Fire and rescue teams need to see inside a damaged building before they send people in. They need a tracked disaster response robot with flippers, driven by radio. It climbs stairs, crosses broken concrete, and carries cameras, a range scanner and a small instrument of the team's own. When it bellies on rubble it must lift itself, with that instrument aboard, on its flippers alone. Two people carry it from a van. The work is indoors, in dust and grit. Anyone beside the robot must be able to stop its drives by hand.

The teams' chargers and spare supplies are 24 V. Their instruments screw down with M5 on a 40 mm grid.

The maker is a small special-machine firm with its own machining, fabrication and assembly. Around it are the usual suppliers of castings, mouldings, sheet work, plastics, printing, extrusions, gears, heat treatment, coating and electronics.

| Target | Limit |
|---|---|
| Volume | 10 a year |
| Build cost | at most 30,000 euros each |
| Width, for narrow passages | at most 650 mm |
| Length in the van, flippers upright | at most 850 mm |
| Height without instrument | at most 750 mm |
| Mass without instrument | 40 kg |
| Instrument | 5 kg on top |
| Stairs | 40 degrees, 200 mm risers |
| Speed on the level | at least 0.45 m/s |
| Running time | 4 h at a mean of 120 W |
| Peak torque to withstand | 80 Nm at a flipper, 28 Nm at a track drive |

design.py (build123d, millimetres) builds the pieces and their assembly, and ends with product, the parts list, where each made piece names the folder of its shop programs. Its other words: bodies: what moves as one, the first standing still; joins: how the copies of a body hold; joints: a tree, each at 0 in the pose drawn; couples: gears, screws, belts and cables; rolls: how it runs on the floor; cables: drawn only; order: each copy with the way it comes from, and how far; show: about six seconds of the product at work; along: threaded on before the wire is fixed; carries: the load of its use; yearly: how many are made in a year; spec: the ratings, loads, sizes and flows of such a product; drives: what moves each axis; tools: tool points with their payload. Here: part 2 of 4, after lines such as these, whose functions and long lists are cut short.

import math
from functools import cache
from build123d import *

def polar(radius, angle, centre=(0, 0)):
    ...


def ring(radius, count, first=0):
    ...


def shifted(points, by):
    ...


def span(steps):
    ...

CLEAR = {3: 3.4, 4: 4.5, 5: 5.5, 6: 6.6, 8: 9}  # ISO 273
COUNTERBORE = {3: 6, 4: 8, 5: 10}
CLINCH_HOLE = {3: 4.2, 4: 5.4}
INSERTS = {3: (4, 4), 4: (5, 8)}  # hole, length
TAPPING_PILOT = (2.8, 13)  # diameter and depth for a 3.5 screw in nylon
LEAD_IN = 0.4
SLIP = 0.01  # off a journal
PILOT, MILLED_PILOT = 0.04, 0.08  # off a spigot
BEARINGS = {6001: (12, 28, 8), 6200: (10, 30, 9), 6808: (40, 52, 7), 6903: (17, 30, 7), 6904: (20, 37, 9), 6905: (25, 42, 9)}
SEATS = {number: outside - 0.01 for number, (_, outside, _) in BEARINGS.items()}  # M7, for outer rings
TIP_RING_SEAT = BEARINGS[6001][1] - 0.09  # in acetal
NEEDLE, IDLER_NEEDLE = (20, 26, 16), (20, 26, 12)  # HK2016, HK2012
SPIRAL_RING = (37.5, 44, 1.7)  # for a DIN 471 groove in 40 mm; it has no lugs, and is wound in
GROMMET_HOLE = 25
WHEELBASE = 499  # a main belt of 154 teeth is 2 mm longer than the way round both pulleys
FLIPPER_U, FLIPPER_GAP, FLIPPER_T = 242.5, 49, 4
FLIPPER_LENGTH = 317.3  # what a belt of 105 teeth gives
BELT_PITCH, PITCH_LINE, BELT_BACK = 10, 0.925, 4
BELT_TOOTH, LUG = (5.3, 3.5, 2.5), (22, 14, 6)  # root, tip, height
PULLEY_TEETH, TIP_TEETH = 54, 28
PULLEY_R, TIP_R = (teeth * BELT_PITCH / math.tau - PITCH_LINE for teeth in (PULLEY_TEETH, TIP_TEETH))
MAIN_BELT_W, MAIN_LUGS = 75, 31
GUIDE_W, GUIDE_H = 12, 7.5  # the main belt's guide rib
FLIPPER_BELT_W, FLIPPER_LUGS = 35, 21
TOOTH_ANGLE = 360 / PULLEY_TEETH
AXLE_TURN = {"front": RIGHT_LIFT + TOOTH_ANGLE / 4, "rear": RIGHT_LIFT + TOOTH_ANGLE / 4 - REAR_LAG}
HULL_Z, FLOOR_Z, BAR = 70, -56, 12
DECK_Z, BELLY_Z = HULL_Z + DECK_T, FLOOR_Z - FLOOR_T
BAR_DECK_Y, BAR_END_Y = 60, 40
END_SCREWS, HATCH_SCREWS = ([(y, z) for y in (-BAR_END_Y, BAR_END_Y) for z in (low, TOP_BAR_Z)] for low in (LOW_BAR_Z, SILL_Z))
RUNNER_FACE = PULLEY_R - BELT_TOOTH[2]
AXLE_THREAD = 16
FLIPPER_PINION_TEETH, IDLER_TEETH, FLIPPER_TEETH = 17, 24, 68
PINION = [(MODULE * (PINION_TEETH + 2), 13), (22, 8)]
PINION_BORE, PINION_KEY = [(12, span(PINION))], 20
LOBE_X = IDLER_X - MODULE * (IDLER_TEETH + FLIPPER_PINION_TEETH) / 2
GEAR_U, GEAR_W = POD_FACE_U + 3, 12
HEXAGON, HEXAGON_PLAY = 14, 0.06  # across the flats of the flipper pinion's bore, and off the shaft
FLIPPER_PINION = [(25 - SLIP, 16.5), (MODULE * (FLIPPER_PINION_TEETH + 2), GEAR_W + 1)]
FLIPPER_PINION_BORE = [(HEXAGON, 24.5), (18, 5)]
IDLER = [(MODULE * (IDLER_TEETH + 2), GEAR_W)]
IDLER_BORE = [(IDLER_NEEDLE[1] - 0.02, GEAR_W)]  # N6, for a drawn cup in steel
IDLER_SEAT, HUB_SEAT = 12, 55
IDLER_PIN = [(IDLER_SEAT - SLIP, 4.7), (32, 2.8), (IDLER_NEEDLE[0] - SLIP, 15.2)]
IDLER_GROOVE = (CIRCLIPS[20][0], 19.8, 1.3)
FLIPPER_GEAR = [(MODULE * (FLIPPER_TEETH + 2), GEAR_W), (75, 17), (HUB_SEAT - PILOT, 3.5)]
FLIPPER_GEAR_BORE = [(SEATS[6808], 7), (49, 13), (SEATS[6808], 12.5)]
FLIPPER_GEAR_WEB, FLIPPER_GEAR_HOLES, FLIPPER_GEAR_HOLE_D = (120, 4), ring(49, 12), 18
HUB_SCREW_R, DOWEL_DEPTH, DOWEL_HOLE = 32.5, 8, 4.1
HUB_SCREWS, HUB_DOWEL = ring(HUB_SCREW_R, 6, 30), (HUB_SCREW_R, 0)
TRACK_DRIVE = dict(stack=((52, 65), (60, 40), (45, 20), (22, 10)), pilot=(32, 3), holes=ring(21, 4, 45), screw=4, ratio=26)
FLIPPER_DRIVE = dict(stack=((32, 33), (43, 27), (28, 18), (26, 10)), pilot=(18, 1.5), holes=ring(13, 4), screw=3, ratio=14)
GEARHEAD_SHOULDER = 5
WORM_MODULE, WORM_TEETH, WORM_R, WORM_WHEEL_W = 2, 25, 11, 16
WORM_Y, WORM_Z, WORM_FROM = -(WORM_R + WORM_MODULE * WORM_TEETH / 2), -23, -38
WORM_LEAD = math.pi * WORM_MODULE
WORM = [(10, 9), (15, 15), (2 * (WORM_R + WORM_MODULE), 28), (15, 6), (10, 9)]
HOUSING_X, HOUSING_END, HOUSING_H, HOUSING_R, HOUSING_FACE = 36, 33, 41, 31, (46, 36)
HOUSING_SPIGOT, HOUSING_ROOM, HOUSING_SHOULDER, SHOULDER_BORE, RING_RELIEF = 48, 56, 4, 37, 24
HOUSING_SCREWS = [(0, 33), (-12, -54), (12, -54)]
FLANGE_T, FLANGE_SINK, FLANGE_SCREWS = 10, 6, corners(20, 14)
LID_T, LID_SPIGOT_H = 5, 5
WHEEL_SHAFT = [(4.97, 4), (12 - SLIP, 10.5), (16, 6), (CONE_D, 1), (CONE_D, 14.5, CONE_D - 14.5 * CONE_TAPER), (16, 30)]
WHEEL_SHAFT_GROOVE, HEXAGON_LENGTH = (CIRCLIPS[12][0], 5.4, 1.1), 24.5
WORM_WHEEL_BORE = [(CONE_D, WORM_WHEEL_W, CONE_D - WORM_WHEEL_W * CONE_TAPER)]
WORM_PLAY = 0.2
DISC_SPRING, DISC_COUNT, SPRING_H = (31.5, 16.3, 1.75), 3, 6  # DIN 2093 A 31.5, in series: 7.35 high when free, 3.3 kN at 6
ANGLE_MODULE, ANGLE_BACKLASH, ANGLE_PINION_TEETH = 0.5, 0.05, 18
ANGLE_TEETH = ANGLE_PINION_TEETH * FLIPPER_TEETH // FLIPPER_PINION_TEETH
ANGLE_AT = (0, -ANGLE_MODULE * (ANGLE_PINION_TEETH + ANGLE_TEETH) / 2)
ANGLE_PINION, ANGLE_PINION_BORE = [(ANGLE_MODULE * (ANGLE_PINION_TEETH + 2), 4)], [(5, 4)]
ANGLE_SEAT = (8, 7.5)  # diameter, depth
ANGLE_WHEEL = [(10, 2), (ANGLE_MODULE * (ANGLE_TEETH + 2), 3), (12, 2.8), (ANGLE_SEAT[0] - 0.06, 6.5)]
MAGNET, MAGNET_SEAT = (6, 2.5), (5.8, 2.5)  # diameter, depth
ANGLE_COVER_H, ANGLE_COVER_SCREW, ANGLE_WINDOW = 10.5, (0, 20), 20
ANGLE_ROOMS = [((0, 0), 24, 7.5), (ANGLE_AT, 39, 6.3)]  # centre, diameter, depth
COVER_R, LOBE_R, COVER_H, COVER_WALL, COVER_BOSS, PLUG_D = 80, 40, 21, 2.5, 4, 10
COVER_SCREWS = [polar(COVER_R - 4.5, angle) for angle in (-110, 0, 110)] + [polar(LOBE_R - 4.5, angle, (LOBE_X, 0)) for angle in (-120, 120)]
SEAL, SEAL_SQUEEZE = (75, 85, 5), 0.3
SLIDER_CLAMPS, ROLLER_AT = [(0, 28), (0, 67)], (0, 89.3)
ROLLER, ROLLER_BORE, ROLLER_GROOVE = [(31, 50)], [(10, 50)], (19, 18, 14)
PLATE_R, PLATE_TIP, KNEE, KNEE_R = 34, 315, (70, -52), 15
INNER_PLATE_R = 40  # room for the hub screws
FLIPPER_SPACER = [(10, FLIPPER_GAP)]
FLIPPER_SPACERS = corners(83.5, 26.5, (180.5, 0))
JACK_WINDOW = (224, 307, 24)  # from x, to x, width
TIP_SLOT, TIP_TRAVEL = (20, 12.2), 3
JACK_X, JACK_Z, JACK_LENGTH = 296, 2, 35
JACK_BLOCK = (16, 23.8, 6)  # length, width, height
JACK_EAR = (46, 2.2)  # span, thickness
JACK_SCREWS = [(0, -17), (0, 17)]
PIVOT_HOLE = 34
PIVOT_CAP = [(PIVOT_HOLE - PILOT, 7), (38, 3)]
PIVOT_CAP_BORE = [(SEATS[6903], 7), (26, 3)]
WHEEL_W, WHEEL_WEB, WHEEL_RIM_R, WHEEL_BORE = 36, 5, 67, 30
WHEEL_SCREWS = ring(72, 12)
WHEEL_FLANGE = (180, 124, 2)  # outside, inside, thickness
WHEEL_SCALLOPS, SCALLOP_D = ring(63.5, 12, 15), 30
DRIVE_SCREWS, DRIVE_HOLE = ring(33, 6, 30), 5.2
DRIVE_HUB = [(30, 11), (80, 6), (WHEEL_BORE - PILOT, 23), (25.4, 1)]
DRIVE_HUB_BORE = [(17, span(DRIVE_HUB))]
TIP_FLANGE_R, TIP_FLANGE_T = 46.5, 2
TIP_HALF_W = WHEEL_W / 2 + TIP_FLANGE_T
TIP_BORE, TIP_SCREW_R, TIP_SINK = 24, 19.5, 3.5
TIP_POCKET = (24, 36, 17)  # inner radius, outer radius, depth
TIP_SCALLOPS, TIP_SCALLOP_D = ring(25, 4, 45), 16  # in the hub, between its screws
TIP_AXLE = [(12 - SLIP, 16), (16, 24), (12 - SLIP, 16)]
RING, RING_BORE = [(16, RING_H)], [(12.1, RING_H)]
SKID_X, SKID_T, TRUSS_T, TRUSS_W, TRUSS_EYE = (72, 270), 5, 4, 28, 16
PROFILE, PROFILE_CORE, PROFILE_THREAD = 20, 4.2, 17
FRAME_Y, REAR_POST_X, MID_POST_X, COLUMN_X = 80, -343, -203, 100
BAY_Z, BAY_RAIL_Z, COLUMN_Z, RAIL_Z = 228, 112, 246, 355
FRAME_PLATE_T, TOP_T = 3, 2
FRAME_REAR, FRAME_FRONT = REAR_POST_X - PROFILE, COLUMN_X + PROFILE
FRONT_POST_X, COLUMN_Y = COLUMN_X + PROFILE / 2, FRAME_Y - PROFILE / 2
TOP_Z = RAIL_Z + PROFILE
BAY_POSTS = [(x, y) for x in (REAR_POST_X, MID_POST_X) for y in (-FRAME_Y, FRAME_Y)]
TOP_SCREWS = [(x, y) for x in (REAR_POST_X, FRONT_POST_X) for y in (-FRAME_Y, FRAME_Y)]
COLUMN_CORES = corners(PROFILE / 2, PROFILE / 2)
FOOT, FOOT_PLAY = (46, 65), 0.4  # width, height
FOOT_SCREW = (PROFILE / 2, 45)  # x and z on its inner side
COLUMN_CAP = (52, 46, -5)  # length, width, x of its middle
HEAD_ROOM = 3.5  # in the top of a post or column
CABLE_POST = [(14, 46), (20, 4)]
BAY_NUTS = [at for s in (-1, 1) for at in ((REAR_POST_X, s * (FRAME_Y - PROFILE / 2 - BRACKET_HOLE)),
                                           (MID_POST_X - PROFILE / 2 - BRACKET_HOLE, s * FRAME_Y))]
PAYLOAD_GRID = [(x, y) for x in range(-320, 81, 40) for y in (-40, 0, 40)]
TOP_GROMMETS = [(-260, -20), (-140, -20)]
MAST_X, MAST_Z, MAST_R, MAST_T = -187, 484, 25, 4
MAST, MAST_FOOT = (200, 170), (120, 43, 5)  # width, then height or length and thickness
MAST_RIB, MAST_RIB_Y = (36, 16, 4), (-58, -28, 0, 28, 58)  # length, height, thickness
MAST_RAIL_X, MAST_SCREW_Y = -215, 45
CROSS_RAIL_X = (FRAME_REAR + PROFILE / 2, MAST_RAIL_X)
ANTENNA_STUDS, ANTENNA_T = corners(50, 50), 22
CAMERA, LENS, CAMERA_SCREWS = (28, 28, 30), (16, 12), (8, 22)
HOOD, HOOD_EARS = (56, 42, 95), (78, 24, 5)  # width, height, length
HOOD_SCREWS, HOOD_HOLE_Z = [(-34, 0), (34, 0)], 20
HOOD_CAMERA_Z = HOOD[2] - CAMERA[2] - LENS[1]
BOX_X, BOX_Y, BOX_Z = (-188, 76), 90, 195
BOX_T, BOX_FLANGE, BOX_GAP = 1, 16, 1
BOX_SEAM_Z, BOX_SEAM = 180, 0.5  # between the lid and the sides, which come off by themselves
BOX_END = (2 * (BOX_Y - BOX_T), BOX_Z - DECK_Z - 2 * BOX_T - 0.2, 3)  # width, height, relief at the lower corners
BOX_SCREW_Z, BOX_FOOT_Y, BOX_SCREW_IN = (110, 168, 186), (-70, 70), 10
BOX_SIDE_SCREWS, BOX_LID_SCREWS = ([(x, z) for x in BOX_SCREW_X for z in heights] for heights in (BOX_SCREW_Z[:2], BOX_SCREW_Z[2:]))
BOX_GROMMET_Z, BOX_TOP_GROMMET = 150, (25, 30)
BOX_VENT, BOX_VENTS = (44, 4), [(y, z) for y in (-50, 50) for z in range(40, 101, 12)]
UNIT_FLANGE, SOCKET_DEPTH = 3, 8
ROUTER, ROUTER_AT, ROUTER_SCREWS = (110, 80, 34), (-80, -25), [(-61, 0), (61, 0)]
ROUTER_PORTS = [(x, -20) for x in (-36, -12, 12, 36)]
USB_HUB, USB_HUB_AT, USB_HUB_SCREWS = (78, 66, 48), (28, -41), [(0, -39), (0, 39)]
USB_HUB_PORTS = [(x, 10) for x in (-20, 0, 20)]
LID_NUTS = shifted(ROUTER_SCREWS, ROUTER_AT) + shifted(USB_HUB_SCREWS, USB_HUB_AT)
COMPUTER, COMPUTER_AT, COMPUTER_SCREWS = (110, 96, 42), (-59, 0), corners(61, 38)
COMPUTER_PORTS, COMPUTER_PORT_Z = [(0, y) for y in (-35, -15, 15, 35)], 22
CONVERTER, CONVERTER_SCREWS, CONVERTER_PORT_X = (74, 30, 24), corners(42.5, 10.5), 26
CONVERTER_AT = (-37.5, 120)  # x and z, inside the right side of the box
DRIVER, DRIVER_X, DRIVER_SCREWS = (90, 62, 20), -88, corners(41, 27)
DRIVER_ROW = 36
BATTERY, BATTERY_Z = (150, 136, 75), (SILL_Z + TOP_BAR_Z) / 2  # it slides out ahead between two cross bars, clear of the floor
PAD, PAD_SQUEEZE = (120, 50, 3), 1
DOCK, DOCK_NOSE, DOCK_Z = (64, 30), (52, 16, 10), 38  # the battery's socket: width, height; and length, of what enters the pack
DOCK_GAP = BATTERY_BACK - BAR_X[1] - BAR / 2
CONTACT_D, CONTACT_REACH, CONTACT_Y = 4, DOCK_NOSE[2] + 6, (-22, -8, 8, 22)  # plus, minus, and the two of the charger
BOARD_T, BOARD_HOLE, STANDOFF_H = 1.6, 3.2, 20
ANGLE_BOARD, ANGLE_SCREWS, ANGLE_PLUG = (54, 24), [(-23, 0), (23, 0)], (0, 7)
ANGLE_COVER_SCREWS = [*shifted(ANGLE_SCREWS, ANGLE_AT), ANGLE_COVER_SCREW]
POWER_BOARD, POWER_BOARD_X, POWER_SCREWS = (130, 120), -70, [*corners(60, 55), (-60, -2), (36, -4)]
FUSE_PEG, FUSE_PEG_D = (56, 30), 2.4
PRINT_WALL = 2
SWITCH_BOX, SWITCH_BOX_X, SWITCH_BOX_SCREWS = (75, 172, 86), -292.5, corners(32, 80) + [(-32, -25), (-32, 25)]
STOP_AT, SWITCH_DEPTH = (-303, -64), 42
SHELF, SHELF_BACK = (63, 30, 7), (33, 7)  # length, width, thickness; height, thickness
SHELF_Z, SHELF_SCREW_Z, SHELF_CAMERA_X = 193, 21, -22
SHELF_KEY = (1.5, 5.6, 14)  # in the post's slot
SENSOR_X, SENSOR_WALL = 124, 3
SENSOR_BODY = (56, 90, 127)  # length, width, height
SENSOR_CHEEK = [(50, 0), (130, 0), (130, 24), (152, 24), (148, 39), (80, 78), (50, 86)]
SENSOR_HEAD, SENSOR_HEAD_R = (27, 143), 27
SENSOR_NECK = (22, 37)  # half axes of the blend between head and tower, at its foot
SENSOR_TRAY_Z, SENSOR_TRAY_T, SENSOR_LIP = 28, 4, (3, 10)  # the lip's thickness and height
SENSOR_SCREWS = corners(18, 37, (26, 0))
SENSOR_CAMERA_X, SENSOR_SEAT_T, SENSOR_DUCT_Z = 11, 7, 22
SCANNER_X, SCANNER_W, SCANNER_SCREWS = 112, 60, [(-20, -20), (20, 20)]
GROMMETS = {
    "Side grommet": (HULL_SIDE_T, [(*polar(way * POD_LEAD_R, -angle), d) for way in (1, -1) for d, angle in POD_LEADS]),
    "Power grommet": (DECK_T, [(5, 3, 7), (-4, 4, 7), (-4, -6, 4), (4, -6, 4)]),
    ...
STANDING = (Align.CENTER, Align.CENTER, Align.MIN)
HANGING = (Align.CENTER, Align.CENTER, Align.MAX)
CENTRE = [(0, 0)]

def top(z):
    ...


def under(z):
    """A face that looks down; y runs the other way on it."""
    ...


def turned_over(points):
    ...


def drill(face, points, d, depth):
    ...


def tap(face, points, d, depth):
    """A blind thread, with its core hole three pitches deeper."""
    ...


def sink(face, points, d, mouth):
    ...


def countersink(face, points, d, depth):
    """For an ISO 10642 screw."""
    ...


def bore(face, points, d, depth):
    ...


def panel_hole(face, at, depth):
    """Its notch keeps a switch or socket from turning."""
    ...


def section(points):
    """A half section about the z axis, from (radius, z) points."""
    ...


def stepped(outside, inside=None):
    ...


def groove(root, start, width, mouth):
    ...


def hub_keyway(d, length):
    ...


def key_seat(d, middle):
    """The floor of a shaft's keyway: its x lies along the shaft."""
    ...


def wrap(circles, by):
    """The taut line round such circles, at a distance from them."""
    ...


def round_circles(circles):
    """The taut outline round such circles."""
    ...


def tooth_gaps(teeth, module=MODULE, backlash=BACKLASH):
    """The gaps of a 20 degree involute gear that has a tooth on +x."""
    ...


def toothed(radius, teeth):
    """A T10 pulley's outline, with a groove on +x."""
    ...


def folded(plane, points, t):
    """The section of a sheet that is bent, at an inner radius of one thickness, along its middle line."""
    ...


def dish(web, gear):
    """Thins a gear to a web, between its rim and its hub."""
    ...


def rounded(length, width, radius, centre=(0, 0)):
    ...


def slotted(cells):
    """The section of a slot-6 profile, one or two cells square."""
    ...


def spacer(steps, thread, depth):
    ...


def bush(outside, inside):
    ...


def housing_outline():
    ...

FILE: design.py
@cache
def make_worm_lid():
    """Its bearing, pressed in from the back, locates the wheel shaft; the angle wheel turns beside it."""
    height = LID_T + LID_SPIGOT_H
    with BuildPart() as lid:
        extrude(housing_outline(), LID_T)
        Cylinder((HOUSING_ROOM - MILLED_PILOT) / 2, height, align=STANDING)
        chamfer(lid.edges().group_by(Axis.Z)[-1], LEAD_IN)
        bore(under(0), CENTRE, SEATS[6001], BEARINGS[6001][2])
        drill(top(height), CENTRE, RING_RELIEF, height)
        drill(top(LID_T), HOUSING_SCREWS, CLEAR[4], LID_T)
        drill(top(height), ANGLE_COVER_SCREWS, 3, height)
        drill(under(0), turned_over([ANGLE_AT]), *ANGLE_SEAT)
    return lid.part


@cache
def make_angle_wheel():
    """Of acetal, so that it leaves its magnet's field alone."""
    with BuildPart() as wheel:
        revolve(stepped(ANGLE_WHEEL), Axis.Z)
        with BuildSketch(top(ANGLE_WHEEL[0][1])):
            add(tooth_gaps(ANGLE_TEETH, ANGLE_MODULE, ANGLE_BACKLASH))
        extrude(amount=ANGLE_WHEEL[1][1], mode=Mode.SUBTRACT)
        drill(under(0), CENTRE, *MAGNET_SEAT)
    return wheel.part


@cache
def make_angle_cover():
    """Its face at z = 0 keeps the lid's bearing in; the angle board on its back shuts the window over the magnet."""
    (centre, pinion_room, _), (_, wheel_room, _) = ANGLE_ROOMS
    left, right, upper = ((screw, 4) for screw in ANGLE_COVER_SCREWS)
    with BuildPart() as cover:
        with BuildSketch():
            add(round_circles([left, right, upper]))
            for at, d in ((centre, pinion_room + 7), (ANGLE_AT, wheel_room + 4)):
                with Locations(at):
                    Circle(d / 2)
        extrude(amount=-ANGLE_COVER_H)
        for at, d, depth in ANGLE_ROOMS:
            drill(top(0), [at], d, depth)
        drill(top(0), [ANGLE_AT], ANGLE_WINDOW, ANGLE_COVER_H)
        drill(top(0), ANGLE_COVER_SCREWS, CLEAR[3], ANGLE_COVER_H)
    return cover.part


@cache
def make_motor_flange():
    """The worm's bearing stands out of the housing and centres it."""
    face = top(FLANGE_T)
    with BuildPart() as flange:
        extrude(rounded(*HOUSING_FACE, 4), FLANGE_T)
        drill(face, CENTRE, BEARINGS[6200][1], WORM_PLAY - WORM_FROM - HOUSING_X)
        drill(face, CENTRE, FLIPPER_DRIVE["pilot"][0], FLANGE_T)
        drill(face, FLIPPER_DRIVE["holes"] + FLANGE_SCREWS, CLEAR[3], FLANGE_T)
        drill(face, FLIPPER_DRIVE["holes"], COUNTERBORE[3], FLANGE_SINK)
    return flange.part


@cache
def make_wheel_shaft():
    """The slip clutch: the screw in its end draws the pinion along the hexagon, and the springs press the worm wheel on the cone."""
    end = top(span(WHEEL_SHAFT))
    with BuildPart() as shaft:
        revolve(stepped(WHEEL_SHAFT), Axis.Z)
        groove(*WHEEL_SHAFT_GROOVE, BEARINGS[6001][0])
        with BuildSketch(end):
            Circle(HEXAGON)
            RegularPolygon((HEXAGON - HEXAGON_PLAY) / 2, 6, major_radius=False, mode=Mode.SUBTRACT)
        extrude(amount=-HEXAGON_LENGTH, mode=Mode.SUBTRACT)
        tap(end, CENTRE, 6, 15)
    return shaft.part


@cache
def make_flipper_pinion():
    """Its hub runs in the worm housing's bearing, and bears on the clutch springs."""
    (_, hub), (_, width) = FLIPPER_PINION
    with BuildPart() as gear:
        revolve(stepped(FLIPPER_PINION, FLIPPER_PINION_BORE), Axis.Z)
        with BuildSketch(top(hub)):
            add(tooth_gaps(FLIPPER_PINION_TEETH))
        extrude(amount=width, mode=Mode.SUBTRACT)
        with BuildSketch():
            RegularPolygon(HEXAGON / 2, 6, major_radius=False)
        extrude(amount=hub + width, mode=Mode.SUBTRACT)
    return gear.part


@cache
def make_spacer_ring():
    return bush(RING, RING_BORE)


@cache
def make_idler():
    with BuildPart() as gear:
        revolve(stepped(IDLER, IDLER_BORE), Axis.Z)
        extrude(tooth_gaps(IDLER_TEETH), GEAR_W, dir=(0, 0, 1), mode=Mode.SUBTRACT)
    return gear.part


@cache
def make_idler_pin():
    with BuildPart() as pin:
        revolve(stepped(IDLER_PIN), Axis.Z)
        groove(*IDLER_GROOVE, IDLER_NEEDLE[0])
        tap(under(0), CENTRE, 8, AXLE_THREAD)
    return pin.part


@cache
def make_flipper_gear():
    """Gear and hub in one; the inner flipper plate is screwed to its shoulder."""
    shoulder = top(span(FLIPPER_GEAR[:2]))
    with BuildPart() as gear:
        revolve(stepped(FLIPPER_GEAR, FLIPPER_GEAR_BORE), Axis.Z)
        extrude(tooth_gaps(FLIPPER_TEETH), GEAR_W, dir=(0, 0, 1), mode=Mode.SUBTRACT)
        dish(FLIPPER_GEAR_WEB, FLIPPER_GEAR)
        drill(top(GEAR_W), FLIPPER_GEAR_HOLES, FLIPPER_GEAR_HOLE_D, GEAR_W)
        tap(shoulder, HUB_SCREWS, 5, 10)
        drill(shoulder, [HUB_DOWEL], 4, DOWEL_DEPTH)
        drill(shoulder, [HUB_DOWEL], 3.8, DOWEL_DEPTH + 2)
    return gear.part


@cache
def make_gear_cover():
    """Holds the gears' grease; the clutch is set through the hole in its lobe."""
    with BuildPart() as cover:
        extrude(round_circles([((0, 0), COVER_R), ((LOBE_X, 0), LOBE_R)]), COVER_H)
        fillet(cover.edges().group_by(Axis.Z)[-1], 1)
        with BuildSketch():
            add(round_circles([((0, 0), COVER_R - COVER_WALL), ((LOBE_X, 0), LOBE_R - COVER_WALL)]))
            with Locations(*COVER_SCREWS):
                Circle(COVER_BOSS, mode=Mode.SUBTRACT)
        extrude(amount=COVER_H - COVER_WALL, mode=Mode.SUBTRACT)
        with Locations((0, 0, COVER_H)):
            Cylinder(SEAL[1] / 2 + 3, SEAL[2] + 1.5, align=HANGING)
        bore(top(COVER_H), CENTRE, SEAL[1] - 2 * SEAL_SQUEEZE, SEAL[2])
        drill(top(COVER_H), CENTRE, SEAL[1] - 6, COVER_H)
        drill(top(COVER_H), [(LOBE_X, 0)], PLUG_D, COVER_WALL)
        drill(top(COVER_H), COVER_SCREWS, CLEAR[4], COVER_H)
    return cover.part


# ---- Flippers


def flipper_outline(root):
    """With the window for the jack screw, and the slot that the tip axle slides in."""
    start, end, width = JACK_WINDOW
    with BuildSketch() as outline:
        add(round_circles([((0, 0), PLATE_R), (KNEE, KNEE_R), ((PLATE_TIP, 0), PLATE_R)]))
        Circle(root)
        add(rounded(end - start, width, 2.5, ((start + end) / 2, 0)), mode=Mode.SUBTRACT)
        with Locations((FLIPPER_LENGTH + TIP_TRAVEL - TIP_SLOT[0] / 2, 0)):
            SlotCenterToCenter(*TIP_SLOT, mode=Mode.SUBTRACT)
    return outline.sketch


@cache
def make_outer_plate():
    face = top(FLIPPER_T / 2)
    with BuildPart() as plate:
        extrude(flipper_outline(PLATE_R - 1), FLIPPER_T / 2, both=True)
        drill(face, CENTRE, PIVOT_HOLE, FLIPPER_T)
        drill(face, FLIPPER_SPACERS, CLEAR[4], FLIPPER_T)
        drill(face, shifted(JACK_SCREWS, (JACK_X, 0)), 3, FLIPPER_T)
    return plate.part


@cache
def make_inner_plate():
    """Screwed and dowelled to the flipper gear's hub."""
    face = top(FLIPPER_T / 2)
    with BuildPart() as plate:
        extrude(flipper_outline(INNER_PLATE_R), FLIPPER_T / 2, both=True)
        drill(face, CENTRE, HUB_SEAT, FLIPPER_T)
        drill(face, HUB_SCREWS, CLEAR[5], FLIPPER_T)
        drill(face, [HUB_DOWEL], DOWEL_HOLE, FLIPPER_T)
        drill(face, FLIPPER_SPACERS, CLEAR[4], FLIPPER_T)
        drill(face, shifted(JACK_SCREWS, (JACK_X, 0)), 3, FLIPPER_T)
    return plate.part


@cache
def make_flipper_spacer():
    return spacer(FLIPPER_SPACER, 4, 8)


@cache
def make_pivot_cap():
    return bush(PIVOT_CAP, PIVOT_CAP_BORE)


@cache
def make_jack_block():
    """Stands in the plate's window, on two ears behind the plate."""
    length, width, height = JACK_BLOCK
    with BuildPart() as block:
        Box(length, width, height, align=STANDING)
        Box(length, *JACK_EAR, align=HANGING)
        countersink(under(-JACK_EAR[1]), JACK_SCREWS, 3, JACK_EAR[1])
        drill(Plane.YZ.offset(length / 2), [(0, JACK_Z)], 4, length)
    return block.part


@cache
def make_flipper_runner():
    """A white skid that backs the lower run of the belt, on a truss that slides over the two lower spacers."""
    lean = math.asin((PULLEY_R - TIP_R) / FLIPPER_LENGTH)
    sole = lambda x, lift: (x, (x * math.sin(lean) - RUNNER_FACE + lift) / math.cos(lean))
    rear, front = (p for p in FLIPPER_SPACERS if p[1] < 0)
    feet = [sole(SKID_X[0] + (SKID_X[1] - SKID_X[0]) * k / 10, SKID_T / 2) for k in (1, 3, 7, 9.5)]
    middle = ((rear[0] + front[0]) / 2, rear[1])
    with BuildPart() as runner:
        extrude(round_circles([(sole(x, SKID_T / 2), SKID_T / 2) for x in SKID_X]), WHEEL_W / 2, both=True)
        with BuildSketch():
            for strut in [(rear, front), *zip((rear, rear, middle, middle, front, front), (feet[k] for k in (0, 1, 1, 2, 2, 3)))]:
                add(round_circles([(end, TRUSS_T / 2) for end in strut]))
        extrude(amount=TRUSS_W / 2, both=True)
        with Locations(rear, front):
            Cylinder(TRUSS_EYE / 2, FLIPPER_GAP - 0.4)
            Cylinder(FLIPPER_SPACER[0][0] / 2 + 0.15, FLIPPER_GAP, mode=Mode.SUBTRACT)
    return runner.part


@cache
def make_flipper_wheel():
    with BuildPart() as wheel:
        extrude(toothed(PULLEY_R, PULLEY_TEETH), WHEEL_W / 2, both=True)
        for face in (top(WHEEL_W / 2), under(-WHEEL_W / 2)):
            drill(face, CENTRE, 2 * WHEEL_RIM_R, (WHEEL_W - WHEEL_WEB) / 2)
            drill(face, WHEEL_SCALLOPS, SCALLOP_D, (WHEEL_W - WHEEL_WEB) / 2)
            drill(face, WHEEL_SCREWS, INSERTS[4][0], INSERTS[4][1] + 2)
        bore(top(WHEEL_WEB / 2), CENTRE, WHEEL_BORE, WHEEL_WEB)
        drill(top(WHEEL_WEB / 2), DRIVE_SCREWS, DRIVE_HOLE, WHEEL_WEB)
    return wheel.part


@cache
def make_wheel_flange():
    outside, inside, t = WHEEL_FLANGE
    with BuildPart() as flange:
        Cylinder(outside / 2, t, align=STANDING)
        drill(top(t), CENTRE, inside, t)
        drill(top(t), WHEEL_SCREWS, CLEAR[4], t)
    return flange.part


@cache
def make_drive_hub():
    """Keyed to the axle; its wide flange backs the flipper wheel's web, and six screws are the drive pins."""
    with BuildPart() as hub:
        revolve(stepped(DRIVE_HUB, DRIVE_HUB_BORE), Axis.Z)
        hub_keyway(17, span(DRIVE_HUB))
        drill(top(span(DRIVE_HUB[:2])), DRIVE_SCREWS, 5, DRIVE_HUB[1][1])
    return hub.part


@cache
def make_tip_wheel_half():
    """Two are screwed face to face, a quarter of a turn apart."""
    inner, outer, depth = TIP_POCKET
    face = top(TIP_HALF_W)
    with BuildPart() as wheel:
        extrude(toothed(TIP_R, TIP_TEETH), WHEEL_W / 2)
        with Locations(face):
            Cylinder(TIP_FLANGE_R, TIP_FLANGE_T, align=HANGING)
        groove(2 * inner, 0, depth, 2 * outer)
        drill(under(0), TIP_SCALLOPS, TIP_SCALLOP_D, depth)
        bore(face, CENTRE, TIP_RING_SEAT, BEARINGS[6001][2])
        drill(face, CENTRE, TIP_BORE, TIP_HALF_W)
        drill(face, ring(TIP_SCREW_R, 2), CLEAR[3], TIP_HALF_W)
        drill(face, ring(TIP_SCREW_R, 2), COUNTERBORE[3], TIP_SINK)
        tap(under(0), ring(TIP_SCREW_R, 2, 90), 3, 10)
    return wheel.part


@cache
def make_tip_axle():
    return spacer(TIP_AXLE, 6, 15)


# ---- Frame


def profile(length, tapped=True, across_x=(), across_y=()):
    with BuildPart() as bar:
        extrude(slotted(1), length)
        if tapped:
            drill(top(length), CENTRE, 5, PROFILE_THREAD)
            drill(under(0), CENTRE, 5, PROFILE_THREAD)
        for face, heights in ((Plane.YZ, across_x), (Plane.XZ, across_y)):
            if heights:
                drill(face.offset(PROFILE / 2), [(0, z) for z in heights], CLEAR[5], PROFILE)
    return bar.part


def head_room(face, at):
    """A drilled hollow, for the head of the screw that holds the next post from below."""
    r = COUNTERBORE[5] / 2
    drill(face, [at], 2 * r, HEAD_ROOM)
    with Locations(face.offset(-HEAD_ROOM)), Locations(at):
        Cone(0, r, r / math.tan(math.radians(59)), align=HANGING, mode=Mode.SUBTRACT)


@cache
def make_bay_post():
    with BuildPart() as post:
        add(profile(BAY_Z - DECK_Z, False, [BAY_RAIL_Z - DECK_Z]))
        drill(under(0), CENTRE, 5, PROFILE_THREAD)
        head_room(top(BAY_Z - DECK_Z), (0, 0))
    return post.part


@cache
def make_cable_post():
    """The antenna's spare lead is tied to it."""
    with BuildPart() as post:
        revolve(stepped(CABLE_POST), Axis.Z)
        tap(under(0), CENTRE, 5, 15)
    return post.part


@cache
def make_bay_rail():
    return profile(MID_POST_X - REAR_POST_X - PROFILE)


@cache
def make_rear_post():
    return profile(RAIL_Z - BAY_Z - FRAME_PLATE_T)


@cache
def make_front_post():
    return profile(RAIL_Z - COLUMN_Z - FRAME_PLATE_T)


@cache
def make_top_rail():
    return profile(FRAME_FRONT - FRAME_REAR, False, [x - FRAME_REAR for x in (REAR_POST_X, FRONT_POST_X)],
                   [x - FRAME_REAR for x in CROSS_RAIL_X])


@cache
def make_cross_rail():
    return profile(2 * FRAME_Y - PROFILE)


@cache
def make_column():
    length = COLUMN_Z - DECK_Z
    with BuildPart() as column:
        extrude(slotted(2), length)
        for end in (top(length), under(0)):
            drill(end, COLUMN_CORES, 5, PROFILE_THREAD)
        head_room(top(length), COLUMN_CORES[-1])
    return column.part


@cache
def make_column_foot():
    """A sleeve round the column, which itself stands on the deck; it lies against the side that its screw is on."""
    (width, height), inside = FOOT, 2 * PROFILE + FOOT_PLAY
    with BuildPart() as foot:
        extrude(rounded(width, width, 3), height)
        with Locations((0, FOOT_PLAY / 2)):
            Box(inside, inside, height, align=STANDING, mode=Mode.SUBTRACT)
        drill(Plane.XZ.offset(width / 2), [FOOT_SCREW], CLEAR[4], width / 2)
    return foot.part


@cache
def make_column_cap():
    with BuildPart() as cap:
        extrude(rounded(*COLUMN_CAP[:2], 2, (COLUMN_CAP[2], 0)), FRAME_PLATE_T)
        drill(top(FRAME_PLATE_T), COLUMN_CORES, CLEAR[5], FRAME_PLATE_T)
    return cap.part


@cache
def make_bay_plate():
    face = top(FRAME_PLATE_T)
    with BuildPart() as plate:
        extrude(rounded(MID_POST_X - REAR_POST_X + PROFILE, 2 * FRAME_Y + PROFILE, 2, ((MID_POST_X + REAR_POST_X) / 2, 0)), FRAME_PLATE_T)
        drill(face, BAY_POSTS[:3], CLEAR[5], FRAME_PLATE_T)
        drill(face, BAY_NUTS, CLINCH_HOLE[4], FRAME_PLATE_T)
        drill(face, shifted(SWITCH_BOX_SCREWS, (SWITCH_BOX_X, 0)), CLEAR[4], FRAME_PLATE_T)
        panel_hole(face, STOP_AT, FRAME_PLATE_T)
    return plate.part


@cache
def make_top_plate():
    """The payload deck, with M5 clearance holes on a 40 mm grid."""
    with BuildPart() as plate:
        extrude(rounded(FRAME_FRONT - FRAME_REAR, 2 * FRAME_Y + PROFILE, 2, ((FRAME_FRONT + FRAME_REAR) / 2, 0)), TOP_T)
        drill(top(TOP_T), TOP_SCREWS + PAYLOAD_GRID, CLEAR[5], TOP_T)
        drill(top(TOP_T), [(MAST_RAIL_X, -MAST_SCREW_Y), (MAST_RAIL_X, MAST_SCREW_Y)], CLEAR[4], TOP_T)
        drill(top(TOP_T), TOP_GROMMETS, GROMMET_HOLE, TOP_T)
    return plate.part


@cache
def make_mast_plate():
    """Its origin is in the middle of the front face, which looks along z; y is up."""
    (width, length, t), (reach, rise, rib), sole = MAST_FOOT, MAST_RIB, TOP_Z + TOP_T - MAST_Z
    with BuildPart() as plate:
        extrude(rounded(*MAST, MAST_R), -MAST_T)
        with Locations((0, sole)):
            Box(width, -sole, MAST_T, align=(Align.CENTER, Align.MIN, Align.MAX))
            Box(width, t, length, align=(Align.CENTER, Align.MIN, Align.MAX))
        with BuildSketch(*(Plane.YZ.offset(y) for y in MAST_RIB_Y)):
            Polygon((sole + t, -MAST_T), (sole + t, -MAST_T - reach), (sole + t + rise, -MAST_T), align=None)
        extrude(amount=rib / 2, both=True)
        drill(top(0), ANTENNA_STUDS, CLEAR[8], MAST_T)
        drill(top(0), HOOD_SCREWS, INSERTS[3][0], MAST_T)
        drill(Plane((0, sole + t, MAST_RAIL_X - MAST_X), (1, 0, 0), (0, 1, 0)), [(-MAST_SCREW_Y, 0), (MAST_SCREW_Y, 0)], CLEAR[4], t)
    return plate.part


def camera_holes(bottom, back, depth):
    """For the two screws in the base of a camera that looks along z."""
    drill(Plane((0, bottom, back), (0, 0, 1), (0, -1, 0)), [(z, 0) for z in CAMERA_SCREWS], CLEAR[3], depth)


@cache
def make_camera_hood():
    """Holds the overview camera out in front of the mast plate; the lead leaves underneath."""
    (width, height, length), back = HOOD, HOOD_CAMERA_Z
    with BuildPart() as hood:
        extrude(rounded(width, height, 4), length)
        extrude(rounded(*HOOD_EARS[:2], 4), HOOD_EARS[2])
        extrude(rounded(width - 2 * PRINT_WALL, height - 2 * PRINT_WALL, 2), length - PRINT_WALL, mode=Mode.SUBTRACT)
        with Locations((0, -height / 2, back)):
            Box(12, (height - CAMERA[1]) / 2, length - back, align=(Align.CENTER, Align.MIN, Align.MIN))
        drill(top(length), CENTRE, LENS[0] + 1, PRINT_WALL)
        drill(top(HOOD_EARS[2]), HOOD_SCREWS, CLEAR[3], HOOD_EARS[2])
        camera_holes(-height / 2, back, height / 2)
        drill(Plane.XZ.offset(height / 2), [(0, HOOD_HOLE_Z)], 14, PRINT_WALL)
    return hood.part


# ---- Housings of the electrics


@cache
def make_box_cover():
    """The lid; its origin is on the deck, in the middle of the hull."""
    y, z, edge = BOX_Y - BOX_T / 2, BOX_Z - DECK_Z - BOX_T / 2, BOX_SEAM_Z - DECK_Z
    with BuildPart() as cover:
        extrude(folded(Plane.YZ.offset(BOX_X[0]), [(-y, edge), (-y, z), (y, z), (y, edge)], BOX_T), BOX_X[1] - BOX_X[0], dir=(1, 0, 0))
        drill(Plane.XZ.offset(BOX_Y), shifted(BOX_LID_SCREWS, (0, -DECK_Z)), CLEAR[3], 2 * BOX_Y)
        drill(top(BOX_Z - DECK_Z), LID_NUTS, CLINCH_HOLE[3], BOX_T)
        drill(top(BOX_Z - DECK_Z), [BOX_TOP_GROMMET], GROMMET_HOLE, BOX_T)
    return cover.part


@cache
def make_box_side():
    """In the hull's x and z. It comes off sideways, clear of the frame, and opens the way to the computer and its plugs."""
    low, high = DECK_Z + BOX_GAP, BOX_SEAM_Z - BOX_SEAM
    with BuildPart() as side:
        extrude(rounded(BOX_X[1] - BOX_X[0], high - low, 1, (sum(BOX_X) / 2, (low + high) / 2)), BOX_T)
        drill(top(BOX_T), BOX_SIDE_SCREWS + shifted(CONVERTER_SCREWS, CONVERTER_AT), CLEAR[3], BOX_T)
    return side.part


@cache
def make_box_end():
    """It lies on its outer face, with y up from the deck; its three flanges point into the box."""
    width, height, relief = BOX_END
    x, half = (width - BOX_T) / 2, BOX_T / 2
    with BuildPart() as end:
        extrude(folded(Plane.XZ.offset(-relief), [(-x, BOX_FLANGE), (-x, half), (x, half), (x, BOX_FLANGE)], BOX_T), height - relief,
                dir=(0, 1, 0))
        extrude(folded(Plane.YZ, [(relief, half), (half, half), (half, BOX_FLANGE)], BOX_T), width / 2 - relief, both=True)
        drill(Plane.YZ.offset(width / 2), [(z - DECK_Z, BOX_SCREW_IN) for z in BOX_SCREW_Z], CLINCH_HOLE[3], width)
        drill(Plane.XZ, [(y, BOX_SCREW_IN) for y in BOX_FOOT_Y], CLEAR[3], BOX_T)
        drill(top(BOX_T), [(0, BOX_GROMMET_Z - DECK_Z)], GROMMET_HOLE, BOX_T)
        with BuildSketch():
            with Locations(*BOX_VENTS):
                SlotOverall(*BOX_VENT)
        extrude(amount=BOX_T, mode=Mode.SUBTRACT)
    return end.part


@cache
def make_switch_box():
    """Hangs under the bay plate, round the stop switch; the main switch sits in its back, between two pillars."""
    length, width, height = SWITCH_BOX
    with BuildPart() as box:
        extrude(rounded(length, width, 5), -height)
        fillet(box.edges().group_by(Axis.Z)[0], 3)
        with BuildSketch():
            RectangleRounded(length - 2 * PRINT_WALL, width - 2 * PRINT_WALL, 3)
            with Locations(*SWITCH_BOX_SCREWS):
                Rectangle(9, 10, mode=Mode.SUBTRACT)
        extrude(amount=PRINT_WALL - height, mode=Mode.SUBTRACT)
        drill(top(0), SWITCH_BOX_SCREWS, *TAPPING_PILOT)
        panel_hole(Plane((-length / 2, 0, -height / 2), (0, -1, 0), (-1, 0, 0)), CENTRE[0], PRINT_WALL)
        drill(Plane((length / 2, 0, -height / 2), z_dir=(1, 0, 0)), CENTRE, 30, PRINT_WALL)
    return box.part


@cache
def make_camera_shelf():
    (length, width, t), (height, back) = SHELF, SHELF_BACK
    with BuildPart() as shelf:
        with BuildSketch(Plane.XZ):
            Polygon((0, 0), (0, height), (-back, height), (-back, t + back), (-2 * back, t), (-length, t), (-length, 0), align=None)
        extrude(amount=width / 2, both=True)
        Box(*SHELF_KEY, align=(Align.MIN, Align.CENTER, Align.MIN))
        drill(Plane.YZ, [(0, SHELF_SCREW_Z)], CLEAR[4], back)
        drill(top(t), [(SHELF_CAMERA_X - x, 0) for x in CAMERA_SCREWS], CLEAR[3], t)
    return shelf.part

@cache
def make_sensor_bracket():
    """A hollow tower with a round head for the front camera, and a tray between two cheeks for the laser scanner."""
    (length, width, height), wall, (head_x, head_z) = SENSOR_BODY, SENSOR_WALL, SENSOR_HEAD
    seat = head_z - CAMERA[1] / 2
    with BuildPart() as bracket:
        extrude(rounded(length, width, 6, (length / 2, 0)), height)
        fillet(bracket.edges().group_by(Axis.Z)[-1], 5)
        with Locations((head_x, 0, head_z)):
            Sphere(SENSOR_HEAD_R, rotation=(0, 90, 0))
        for z, axes in ((height, SENSOR_NECK), (head_z, (SENSOR_NECK[0], SENSOR_HEAD_R - 2))):
            with BuildSketch(top(z)), Locations((head_x, 0)):
                Ellipse(*axes)
        loft()
        with BuildSketch(Plane.XZ.offset(width / 2), Plane.XZ.offset(wall - width / 2)):
            Polygon(*SENSOR_CHEEK, align=None)
        extrude(amount=-wall)
        with Locations((length - 1, 0, SENSOR_TRAY_Z)):
            Box(SENSOR_CHEEK[3][0] - length - 1, width - wall, SENSOR_TRAY_T, align=(Align.MIN, Align.CENTER, Align.MAX))
        with Locations((SENSOR_CHEEK[3][0] - 2, 0, SENSOR_TRAY_Z)):
            Box(SENSOR_LIP[0], width - wall, SENSOR_LIP[1], align=(Align.MAX, Align.CENTER, Align.MIN))
        with BuildSketch():
            add(rounded(length - 2 * wall, width - 2 * wall, 3, (length / 2, 0)))
        extrude(amount=seat - SENSOR_SEAT_T, mode=Mode.SUBTRACT)
        with Locations(*SENSOR_SCREWS):
            Cylinder(6, 16, align=STANDING)
        drill(under(0), SENSOR_SCREWS, *TAPPING_PILOT)
        with Locations((SENSOR_CAMERA_X + CAMERA[2], 0, seat)):
            Box(length, CAMERA[0] + 0.6, CAMERA[1] + 0.6, align=(Align.MAX, Align.CENTER, Align.MIN), mode=Mode.SUBTRACT)
        drill(Plane.YZ.offset(length + 1), [(0, head_z)], 25, length / 2)
        drill(top(seat), [(SENSOR_CAMERA_X + x, 0) for x in CAMERA_SCREWS], CLEAR[3], SENSOR_SEAT_T)
        drill(top(SENSOR_TRAY_Z), shifted(SCANNER_SCREWS, (SCANNER_X, 0)), CLEAR[3], SENSOR_TRAY_T)
        drill(Plane.YZ.offset(length), [(0, SENSOR_TRAY_Z + SENSOR_DUCT_Z)], 20, length)
    return bracket.part


def board(size, screws, pegs=()):
    with BuildPart() as pcb:
        extrude(rounded(*size, 2), BOARD_T)
        drill(top(BOARD_T), screws, BOARD_HOLE, BOARD_T)
        if pegs:
            drill(top(BOARD_T), pegs, FUSE_PEG_D, BOARD_T)
    return pcb.part


@cache
def make_power_board():
    return board(POWER_BOARD, POWER_SCREWS, [FUSE_PEG])


@cache
def make_angle_board():
    return board(ANGLE_BOARD, ANGLE_SCREWS)


# ---- Bought parts

CAP_HEADS = {3: (5.5, 3, 2.5), 4: (7, 4, 3), 5: (8.5, 5, 4)}  # across, high, key
BUTTON_HEADS = {3: (5.7, 1.65, 2), 4: (7.6, 2.2, 2.5), 5: (9.5, 2.75, 3), 6: (10.5, 3.3, 4), 8: (14, 4.4, 5)}


def screw(head, d, length, key, depth):
    """head: its outline from the shank up, as (radius, z)."""
    height, tip = head[-1][1], min(0.12 * d, 0.6)
    with BuildPart() as piece:
        revolve(section([(0, -length), (d / 2 - tip, -length), (d / 2, tip - length), *head, (0, height)]), Axis.Z)
        if key:
            with BuildSketch(top(height)):
                RegularPolygon(key / 2, 6, major_radius=False)
            extrude(amount=-depth, mode=Mode.SUBTRACT)
    return piece.part


@cache
def cap_screw(d, length):
    across, high, key = CAP_HEADS[d]
    return screw([(d / 2, 0), (across / 2, 0), (across / 2, 0.9 * high), (0.45 * across, high)], d, length, key, 0.55 * high)


@cache
def button_screw(d, length):
    across, high, key = BUTTON_HEADS[d]
    return screw([(d / 2, 0), (across / 2, 0), (across / 2, 0.15 * high), (0.42 * across, 0.6 * high), (0.65 * key, high)], d, length, key,
                 0.6 * high)


@cache
def sunk_screw(d, length):
    return screw([(d / 2, -0.62 * d), (1.12 * d, 0)], d, length, BUTTON_HEADS[d][2], 0.44 * d)


@cache
def set_screw(d, length):
    return screw([(d / 2, 0)], d, length, d / 2, 0.8 * d)


@cache
def threaded_rod(d, length):
    return screw([(d / 2, 0)], d, length, 0, 0)


@cache
def tapping_screw(d, length):
    with BuildPart() as piece:
        revolve(section([(0, -length), (0.1 * d, -length), (d / 2, 0.8 * d - length), (d / 2, 0), (0.95 * d, 0), (0.95 * d, 0.48 * d),
                         (0.62 * d, 0.8 * d), (0, 0.8 * d)]), Axis.Z)
    return piece.part


@cache
def nut(d, across, high, crown=()):
    """crown: what stands on the hexagon, as (radius, z)."""
    with BuildPart() as piece:
        with BuildSketch():
            RegularPolygon(across / 2, 6, major_radius=False)
        extrude(amount=high)
        if crown:
            revolve(section([(0, high), *crown, (0, crown[-1][1])]), Axis.Z)
        drill(under(0), CENTRE, d, 1.2 * d)
    return piece.part


@cache
def hex_bolt(d, length, across, high):
    with BuildPart() as piece:
        with BuildSketch():
            RegularPolygon(across / 2, 6, major_radius=False)
        extrude(amount=high)
        add(threaded_rod(d, length))
    return piece.part


@cache
def washer(inside, outside, t):
    with BuildPart() as piece:
        Cylinder(outside / 2, t, align=STANDING)
        Hole(inside / 2)
    return piece.part


@cache
def circlip(groove_d, width, lug, t, way):
    """way: 1 on a shaft, -1 in a bore. It tapers from its back to the two lugs."""
    r = groove_d / 2
    rims = [((0, 0), r), ((-way * width / 4, 0), r + way * 0.75 * width)][::-way]
    spread = math.degrees((lug / 2 + 2.5 - 1.5 * way) / r)
    eyes = [polar(r + way * (lug / 2 + 0.1), side * spread) for side in (-1, 1)]
    with BuildPart() as piece:
        with BuildSketch():
            for (centre, radius), mode in zip(rims, (Mode.ADD, Mode.SUBTRACT)):
                with Locations(centre):
                    Circle(radius, mode=mode)
            Polygon((0, 0), polar(groove_d, -spread), polar(groove_d, spread), align=None, mode=Mode.SUBTRACT)
            with Locations(*eyes):
                Circle(lug / 2)
                Circle(lug / 4, mode=Mode.SUBTRACT)
        extrude(amount=t)
    return piece.part


@cache
def make_e_clip():
    with BuildPart() as piece:
        add(washer(8, 16, 1))
        Box(8, 6.5, 1, align=(Align.MIN, Align.CENTER, Align.MIN), mode=Mode.SUBTRACT)
    return piece.part


@cache
def make_spiral_ring():
    with BuildPart() as piece:
        add(washer(*SPIRAL_RING))
        Box(SPIRAL_RING[1], 2, SPIRAL_RING[2], align=(Align.MIN, Align.CENTER, Align.MIN), mode=Mode.SUBTRACT)
    return piece.part


@cache
def pin(d, length):
    with BuildPart() as piece:
        Cylinder(d / 2, length, align=STANDING)
        chamfer(piece.edges().filter_by(GeomType.CIRCLE), 0.2)
    return piece.part


@cache
def key(width, length):
    with BuildPart() as piece:
        with BuildSketch():
            SlotOverall(length, width)
        extrude(amount=width)
    return piece.part


@cache
def square_key(width, length):
    with BuildPart() as piece:
        Box(length, width, width, align=STANDING)
    return piece.part


@cache
def make_thumb_screw():
    """DIN 653 M4 x 12."""
    return screw([(2, 0), (7.6, 0), (8, 0.4), (8, 3.1), (7.6, 3.5)], 4, 12, 0, 0)


@cache
def insert(d):
    hole, length = INSERTS[d]
    return revolved((d / 2, -length), (hole / 2, -length), (hole / 2, 0), (d / 2, 0))


@cache
def revolved(*points):
    with BuildPart() as piece:
        revolve(section(points), Axis.Z)
    return piece.part


def clinch_nut(d, shank, body, high):
    return revolved((d / 2, -0.9), (shank / 2, -0.9), (shank / 2, 0), (body / 2, 0), (body / 2, high), (d / 2, high))


def inner_ring(number):
    d, outside, w = BEARINGS[number]
    r, race = d / 2, d / 2 + 0.16 * (outside - d)
    return revolved((r + 0.3, 0), (race, 0), (race, w), (r + 0.3, w), (r, w - 0.3), (r, 0.3))


def outer_ring(number):
    """With balls and seals, which lie a little behind the faces."""
    d, outside, w = BEARINGS[number]
    r, race, lip = outside / 2, outside / 2 - 0.15 * (outside - d), d / 2 + 0.16 * (outside - d) + 0.1
    return revolved((lip, 0.3), (race, 0.3), (race, 0), (r - 0.3, 0), (r, 0.3), (r, w - 0.3), (r - 0.3, w), (race, w), (race, w - 0.3),
                    (lip, w - 0.3))


def needle_cup(d, outside, w):
    return revolved((d / 2 + 0.3, 0), (outside / 2 - 0.5, 0), (outside / 2, 0.5), (outside / 2, w), (d / 2 + 0.3, w), (d / 2 + 0.3, w - 2),
                    (outside / 2 - 1, w - 2), (outside / 2 - 1, 2), (d / 2 + 0.3, 2))


def needle_cage(d, outside, w):
    return revolved((d / 2, 2.2), (outside / 2 - 1.02, 2.2), (outside / 2 - 1.02, w - 2.2), (d / 2, w - 2.2))


def make_shaft_seal():
    """As it is sold: the hub spreads its lip, and the cover squeezes its rim."""
    d, outside, w = SEAL[0] - 2 * SEAL_SQUEEZE, *SEAL[1:]
    return revolved((d / 2, 0.5), (d / 2 + 1, 0.5), (d / 2 + 1.5, w - 1.5), (outside / 2 - 1.5, w - 1.5), (outside / 2 - 1.5, 0),
                    (outside / 2, 0), (outside / 2, w), (d / 2 + 0.6, w), (d / 2, 1.5))


def make_grease_plug():
    """Hollow, to clear the pinion's screw."""
    r = PLUG_D / 2
    return revolved((0, 0), (r - 1.2, 0), (r - 1.2, -COVER_WALL - 1), (r, -COVER_WALL - 1), (r + 0.6, -COVER_WALL), (r, -COVER_WALL),
                    (r, 0), (7, 0), (6, 1.5), (0, 1.8))


@cache
def grommet(name):
    (t, holes), r = GROMMETS[name], GROMMET_HOLE / 2
    with BuildPart() as piece:
        add(revolved((0, -2), (r, -2), (r + 1, -1), (r + 1, 0), (r, 0), (r, t), (r + 3, t), (r + 3, t + 2), (0, t + 2)))
        for x, y, d in holes:
            drill(top(t + 2), [(x, y)], d, t + 4)
    return piece.part


def make_battery_pad():
    with BuildPart() as pad:
        Box(*PAD, align=HANGING)
    return pad.part


def make_disc_springs():
    """As they are pressed: the first stands on its rim, and the last bears with its inner edge."""
    (outside, inside, t), pitch = DISC_SPRING, SPRING_H / DISC_COUNT
    with BuildPart() as stack:
        for k in range(DISC_COUNT):
            foot, crown = (outside / 2, inside / 2)[:: (-1) ** k]
            land, low, high = math.copysign(0.9, crown - foot), k * pitch, (k + 1) * pitch
            revolve(section([(foot, low), (foot + land, low), (crown, high - t), (crown, high), (crown - land, high), (foot, low + t)]), Axis.Z)
    return stack.part


def belt_outline(wheels, lugs, first):
    """wheels: the circles that the roots of its teeth lie on. first: the angle of a tooth from the back of the first."""
    path, pitch_r = wrap(wheels, PITCH_LINE), wheels[0][1] + PITCH_LINE
    start, wheel_back = math.radians(first) * pitch_r / path.length, path.param_at_point((-pitch_r, 0, 0))

    def stations(count, origin=0):
        shares = [(origin + start + k / count) % 1 for k in range(count)]
        return [Location(path @ t, math.degrees(math.atan2((path % t).Y, (path % t).X))) for t in shares]

    (root, tip, high), (foot, crown, tall), back = BELT_TOOTH, LUG, PITCH_LINE - BELT_BACK
    with BuildSketch() as outline:
        add(Face(wrap(wheels, BELT_BACK)))
        add(Face(wrap(wheels, 0)), mode=Mode.SUBTRACT)
        with Locations(*stations(round(path.length / BELT_PITCH), wheel_back)):
            Polygon((-root / 2, 0.5), (root / 2, 0.5), (tip / 2, PITCH_LINE + high), (-tip / 2, PITCH_LINE + high), align=None)
        with Locations(*stations(lugs)):
            Polygon((-crown / 2, back - tall), (crown / 2, back - tall), (foot / 2, back + 1.5), (-foot / 2, back + 1.5), align=None)
    return outline.sketch


@cache
def make_main_belt():
    """The roller lifts its upper run. A pin joint opens it there, so that it is changed without stripping the pod."""
    wheels = [((0, 0), PULLEY_R), ((WHEELBASE, 0), PULLEY_R), ((WHEELBASE / 2, ROLLER_AT[1]), ROLLER[0][0] / 2 + BELT_TOOTH[2])]
    with BuildPart() as belt:
        extrude(belt_outline(wheels, MAIN_LUGS, AXLE_TURN["rear"]), MAIN_BELT_W / 2, both=True)
        with BuildSketch():
            add(Face(wrap(wheels, 1)))
            add(Face(wrap(wheels, -GUIDE_H)), mode=Mode.SUBTRACT)
        extrude(amount=GUIDE_W / 2, both=True)
    return belt.part


@cache
def make_flipper_belt():
    with BuildPart() as belt:
        wheels = [((0, 0), PULLEY_R), ((FLIPPER_LENGTH, 0), TIP_R)]
        extrude(belt_outline(wheels, FLIPPER_LUGS, TOOTH_ANGLE / 4), FLIPPER_BELT_W / 2, both=True)
    return belt.part


@cache
def make_worm():
    """One start, right-handed; its near end is bored for the gearhead's shaft and flat."""
    lead, tip, root, flank = WORM_LEAD, WORM_R + 1.1 * WORM_MODULE, WORM_R - 1.25 * WORM_MODULE, math.tan(math.radians(20))
    half = lambda r: lead / 4 + 0.05 + (r - WORM_R) * flank
    gap = section([(root, -half(root)), (tip, -half(tip)), (tip, half(tip)), (root, half(root))])
    turn = sweep(gap, Helix(lead, lead, WORM_R), is_frenet=True)
    with BuildPart() as worm:
        revolve(stepped(WORM), Axis.Z)
        for k in range(-3, 3):
            add(turn.moved(Pos(0, 0, k * lead - WORM_FROM)), mode=Mode.SUBTRACT)
        with BuildSketch():
            Circle(3.01)
            with Locations((3.52, 0)):
                Rectangle(2, 6, mode=Mode.SUBTRACT)
        extrude(amount=14, mode=Mode.SUBTRACT)
    return worm.part


@cache
def make_worm_wheel():
    with BuildPart() as wheel:
        revolve(stepped([(WORM_MODULE * (WORM_TEETH + 2), WORM_WHEEL_W)], WORM_WHEEL_BORE), Axis.Z)
        extrude(tooth_gaps(WORM_TEETH, WORM_MODULE, 0.45), WORM_WHEEL_W, dir=(0, 0, 1), mode=Mode.SUBTRACT)
    return wheel.part


@cache
def make_angle_pinion():
    with BuildPart() as gear:
        revolve(stepped(ANGLE_PINION, ANGLE_PINION_BORE), Axis.Z)
        extrude(tooth_gaps(ANGLE_PINION_TEETH, ANGLE_MODULE, ANGLE_BACKLASH), span(ANGLE_PINION), dir=(0, 0, 1), mode=Mode.SUBTRACT)
    return gear.part


def stage(drive, k):
    """Radius, front and back of a gearmotor's gearhead, motor, brake or encoder; the mounting face is z = 0."""
    front = -span(drive["stack"][:k])
    return drive["stack"][k][0] / 2, front, front - drive["stack"][k][1]


def gearhead(drive, shaft):
    r, _, back = stage(drive, 0)
    pilot, high = drive["pilot"][0] / 2 - 0.01, drive["pilot"][1]
    with BuildPart() as case:
        revolve(section([(shaft / 2 + 0.05, high), (pilot, high), (pilot, 0), (r, 0), (r, back), (r - 4, back), (r - 4, -12),
                         (shaft / 2 + 0.05, -12)]), Axis.Z)
        drill(top(0), drive["holes"], drive["screw"], 8)
    return case.part


def carrier(drive, shaft, shoulder):
    r, _, back = stage(drive, 0)
    return section([(0, shoulder), (shaft / 2, shoulder), (shaft / 2, -12.2), (r - 4.5, -12.2), (r - 4.5, back + 0.5), (3.2, back + 0.5),
                    (3.2, back + 8), (0, back + 8)])


def stator(drive):
    r, front, back = stage(drive, 1)
    return revolved((3.05, front), (r - 1, front), (r, front - 1), (r, back + 1), (r - 1, back), (3.05, back), (3.05, back + 3),
                    (0.6 * r, back + 3), (0.6 * r, front - 3), (3.05, front - 3))


def rotor(drive):
    r, front, back = stage(drive, 1)
    end = stage(drive, 3)[2] + 3
    return revolved((0, front + 7.5), (3, front + 7.5), (3, front - 3.2), (0.6 * r - 0.5, front - 3.2), (0.6 * r - 0.5, back + 3.2),
                    (3, back + 3.2), (3, end), (0, end))


def brake(drive):
    r, front, back = stage(drive, 2)
    return revolved((3.2, front), (r, front), (r, back + 0.5), (r - 0.5, back), (3.2, back))


def encoder(drive):
    r, front, back = stage(drive, 3)
    return revolved((3.2, front), (r, front), (r, back + 1), (r - 1, back), (0, back), (0, back + 2), (3.2, back + 2))


@cache
def make_track_gearhead():
    return gearhead(TRACK_DRIVE, 16)


@cache
def make_flipper_gearhead():
    return gearhead(FLIPPER_DRIVE, 6)


@cache
def make_track_gearhead_shaft():
    shoulder, length = GEARHEAD_SHOULDER, span(PINION) - 0.5
    with BuildPart() as shaft:
        revolve(carrier(TRACK_DRIVE, 16, shoulder), Axis.Z)
        with Locations((0, 0, shoulder)):
            Cylinder(6 - SLIP / 2, length, align=STANDING)
        with Locations(key_seat(12, shoulder + length / 2)):
            add(key(4, PINION_KEY))
        drill(top(shoulder + length), CENTRE, 5, 13)
    return shaft.part


@cache
def make_flipper_gearhead_shaft():
    with BuildPart() as shaft:
        revolve(carrier(FLIPPER_DRIVE, 6, 20), Axis.Z)
        with Locations((3.5, 0, 20)):
            Box(2, 6, 15, align=HANGING, mode=Mode.SUBTRACT)
    return shaft.part


def flanged(size, screws, hole=CLEAR[3]):
    """An electronic unit on a base that reaches out under its M3 screws."""
    reach = [max(size[k], 2 * max(p[k] for p in screws) + 9) for k in (0, 1)]
    extrude(rounded(*reach, 3), UNIT_FLANGE)
    extrude(rounded(size[0], size[1], 3), size[2])
    drill(top(UNIT_FLANGE), screws, hole, UNIT_FLANGE)


def sockets(face, places, size=(14, 9)):
    with Locations(face), Locations(*places):
        Box(*size, SOCKET_DEPTH, align=HANGING, mode=Mode.SUBTRACT)


@cache
def make_computer():
    with BuildPart() as unit:
        flanged(COMPUTER, COMPUTER_SCREWS)
        with Locations(top(COMPUTER[2])), GridLocations(0, 8, 1, 11):
            Box(COMPUTER[0], 4, 8, align=HANGING, mode=Mode.SUBTRACT)
        for way in (-1, 1):
            sockets(Plane((way * COMPUTER[0] / 2, 0, COMPUTER_PORT_Z), (0, 0, 1), (way, 0, 0)), COMPUTER_PORTS, (9, 14))
    return unit.part


@cache
def make_converter():
    with BuildPart() as unit:
        flanged(CONVERTER, CONVERTER_SCREWS, 3)
        sockets(top(CONVERTER[2]), [(-CONVERTER_PORT_X, 0), (CONVERTER_PORT_X, 0)], (16, 9))
    return unit.part


@cache
def make_router():
    with BuildPart() as unit:
        flanged(ROUTER, ROUTER_SCREWS)
        sockets(top(ROUTER[2]), ROUTER_PORTS)
    return unit.part


@cache
def make_usb_hub():
    with BuildPart() as unit:
        flanged(USB_HUB, USB_HUB_SCREWS)
        sockets(top(USB_HUB[2]), USB_HUB_PORTS)
    return unit.part


@cache
def make_motor_driver():
    """On its aluminium base, which the hull cools; a row of plug-in terminals at each end."""
    length, width, height = DRIVER
    with BuildPart() as unit:
        extrude(rounded(length, width, 3), UNIT_FLANGE)
        extrude(rounded(length - 34, width - 4, 2), height - 4)
        with GridLocations(2 * DRIVER_ROW, 0, 2, 1):
            Box(12, 42, height, align=STANDING)
        drill(top(UNIT_FLANGE), DRIVER_SCREWS, CLEAR[3], UNIT_FLANGE)
    return unit.part


@cache
def make_battery():
    """Its origin is in the middle of its back, where its contacts lie sunk; two finger pockets in its front draw it out."""
    length, width, height = BATTERY
    with BuildPart() as pack:
        Box(length, width, height, align=(Align.MIN, Align.CENTER, Align.CENTER))
        fillet(pack.edges(), 3)
        with BuildSketch(Plane.YZ), Locations((0, DOCK_Z - BATTERY_Z)):
            RectangleRounded(DOCK_NOSE[0] + 1, DOCK_NOSE[1] + 1, 3.5)
        extrude(amount=DOCK_NOSE[2] + 1, mode=Mode.SUBTRACT)
        drill(Plane.YZ.offset(CONTACT_REACH), [(y, DOCK_Z - BATTERY_Z) for y in CONTACT_Y], CONTACT_D, CONTACT_REACH)
        drill(Plane.YZ.offset(length), [(-20, 0), (20, 0)], 22, 14)
    return pack.part


@cache
def make_battery_socket():
    """It hangs on the middle cross bar, and looks along z; y is the hull's z."""
    nose, height = DOCK_GAP + DOCK_NOSE[2], HULL_Z - 1 - DOCK_Z + DOCK[1] / 2
    with BuildPart() as socket:
        extrude(rounded(2 * BAR_END_Y + BAR, height, 3, (0, HULL_Z - 1 - height / 2)), UNIT_FLANGE)
        extrude(rounded(*DOCK, 3, (0, DOCK_Z)), DOCK_GAP - 0.5)
        extrude(rounded(*DOCK_NOSE[:2], 3, (0, DOCK_Z)), nose)
        chamfer(socket.edges().group_by(Axis.Z)[-1], 1.5)
        drill(top(nose), [(y, DOCK_Z) for y in CONTACT_Y], CONTACT_D, nose)
        drill(top(UNIT_FLANGE), END_SCREWS[1::2], CLEAR[4], UNIT_FLANGE)
    return socket.part


@cache
def make_camera():
    """It looks along z; its base is toward -y."""
    with BuildPart() as camera:
        extrude(rounded(*CAMERA[:2], 2), CAMERA[2])
        Cylinder(LENS[0] / 2, CAMERA[2] + LENS[1], align=STANDING)
        sink(top(CAMERA[2] + LENS[1]), CENTRE, LENS[0] - 7, LENS[0] - 3)
        drill(Plane.XZ.offset(CAMERA[1] / 2), [(0, z) for z in CAMERA_SCREWS], 3, 6)
    return camera.part
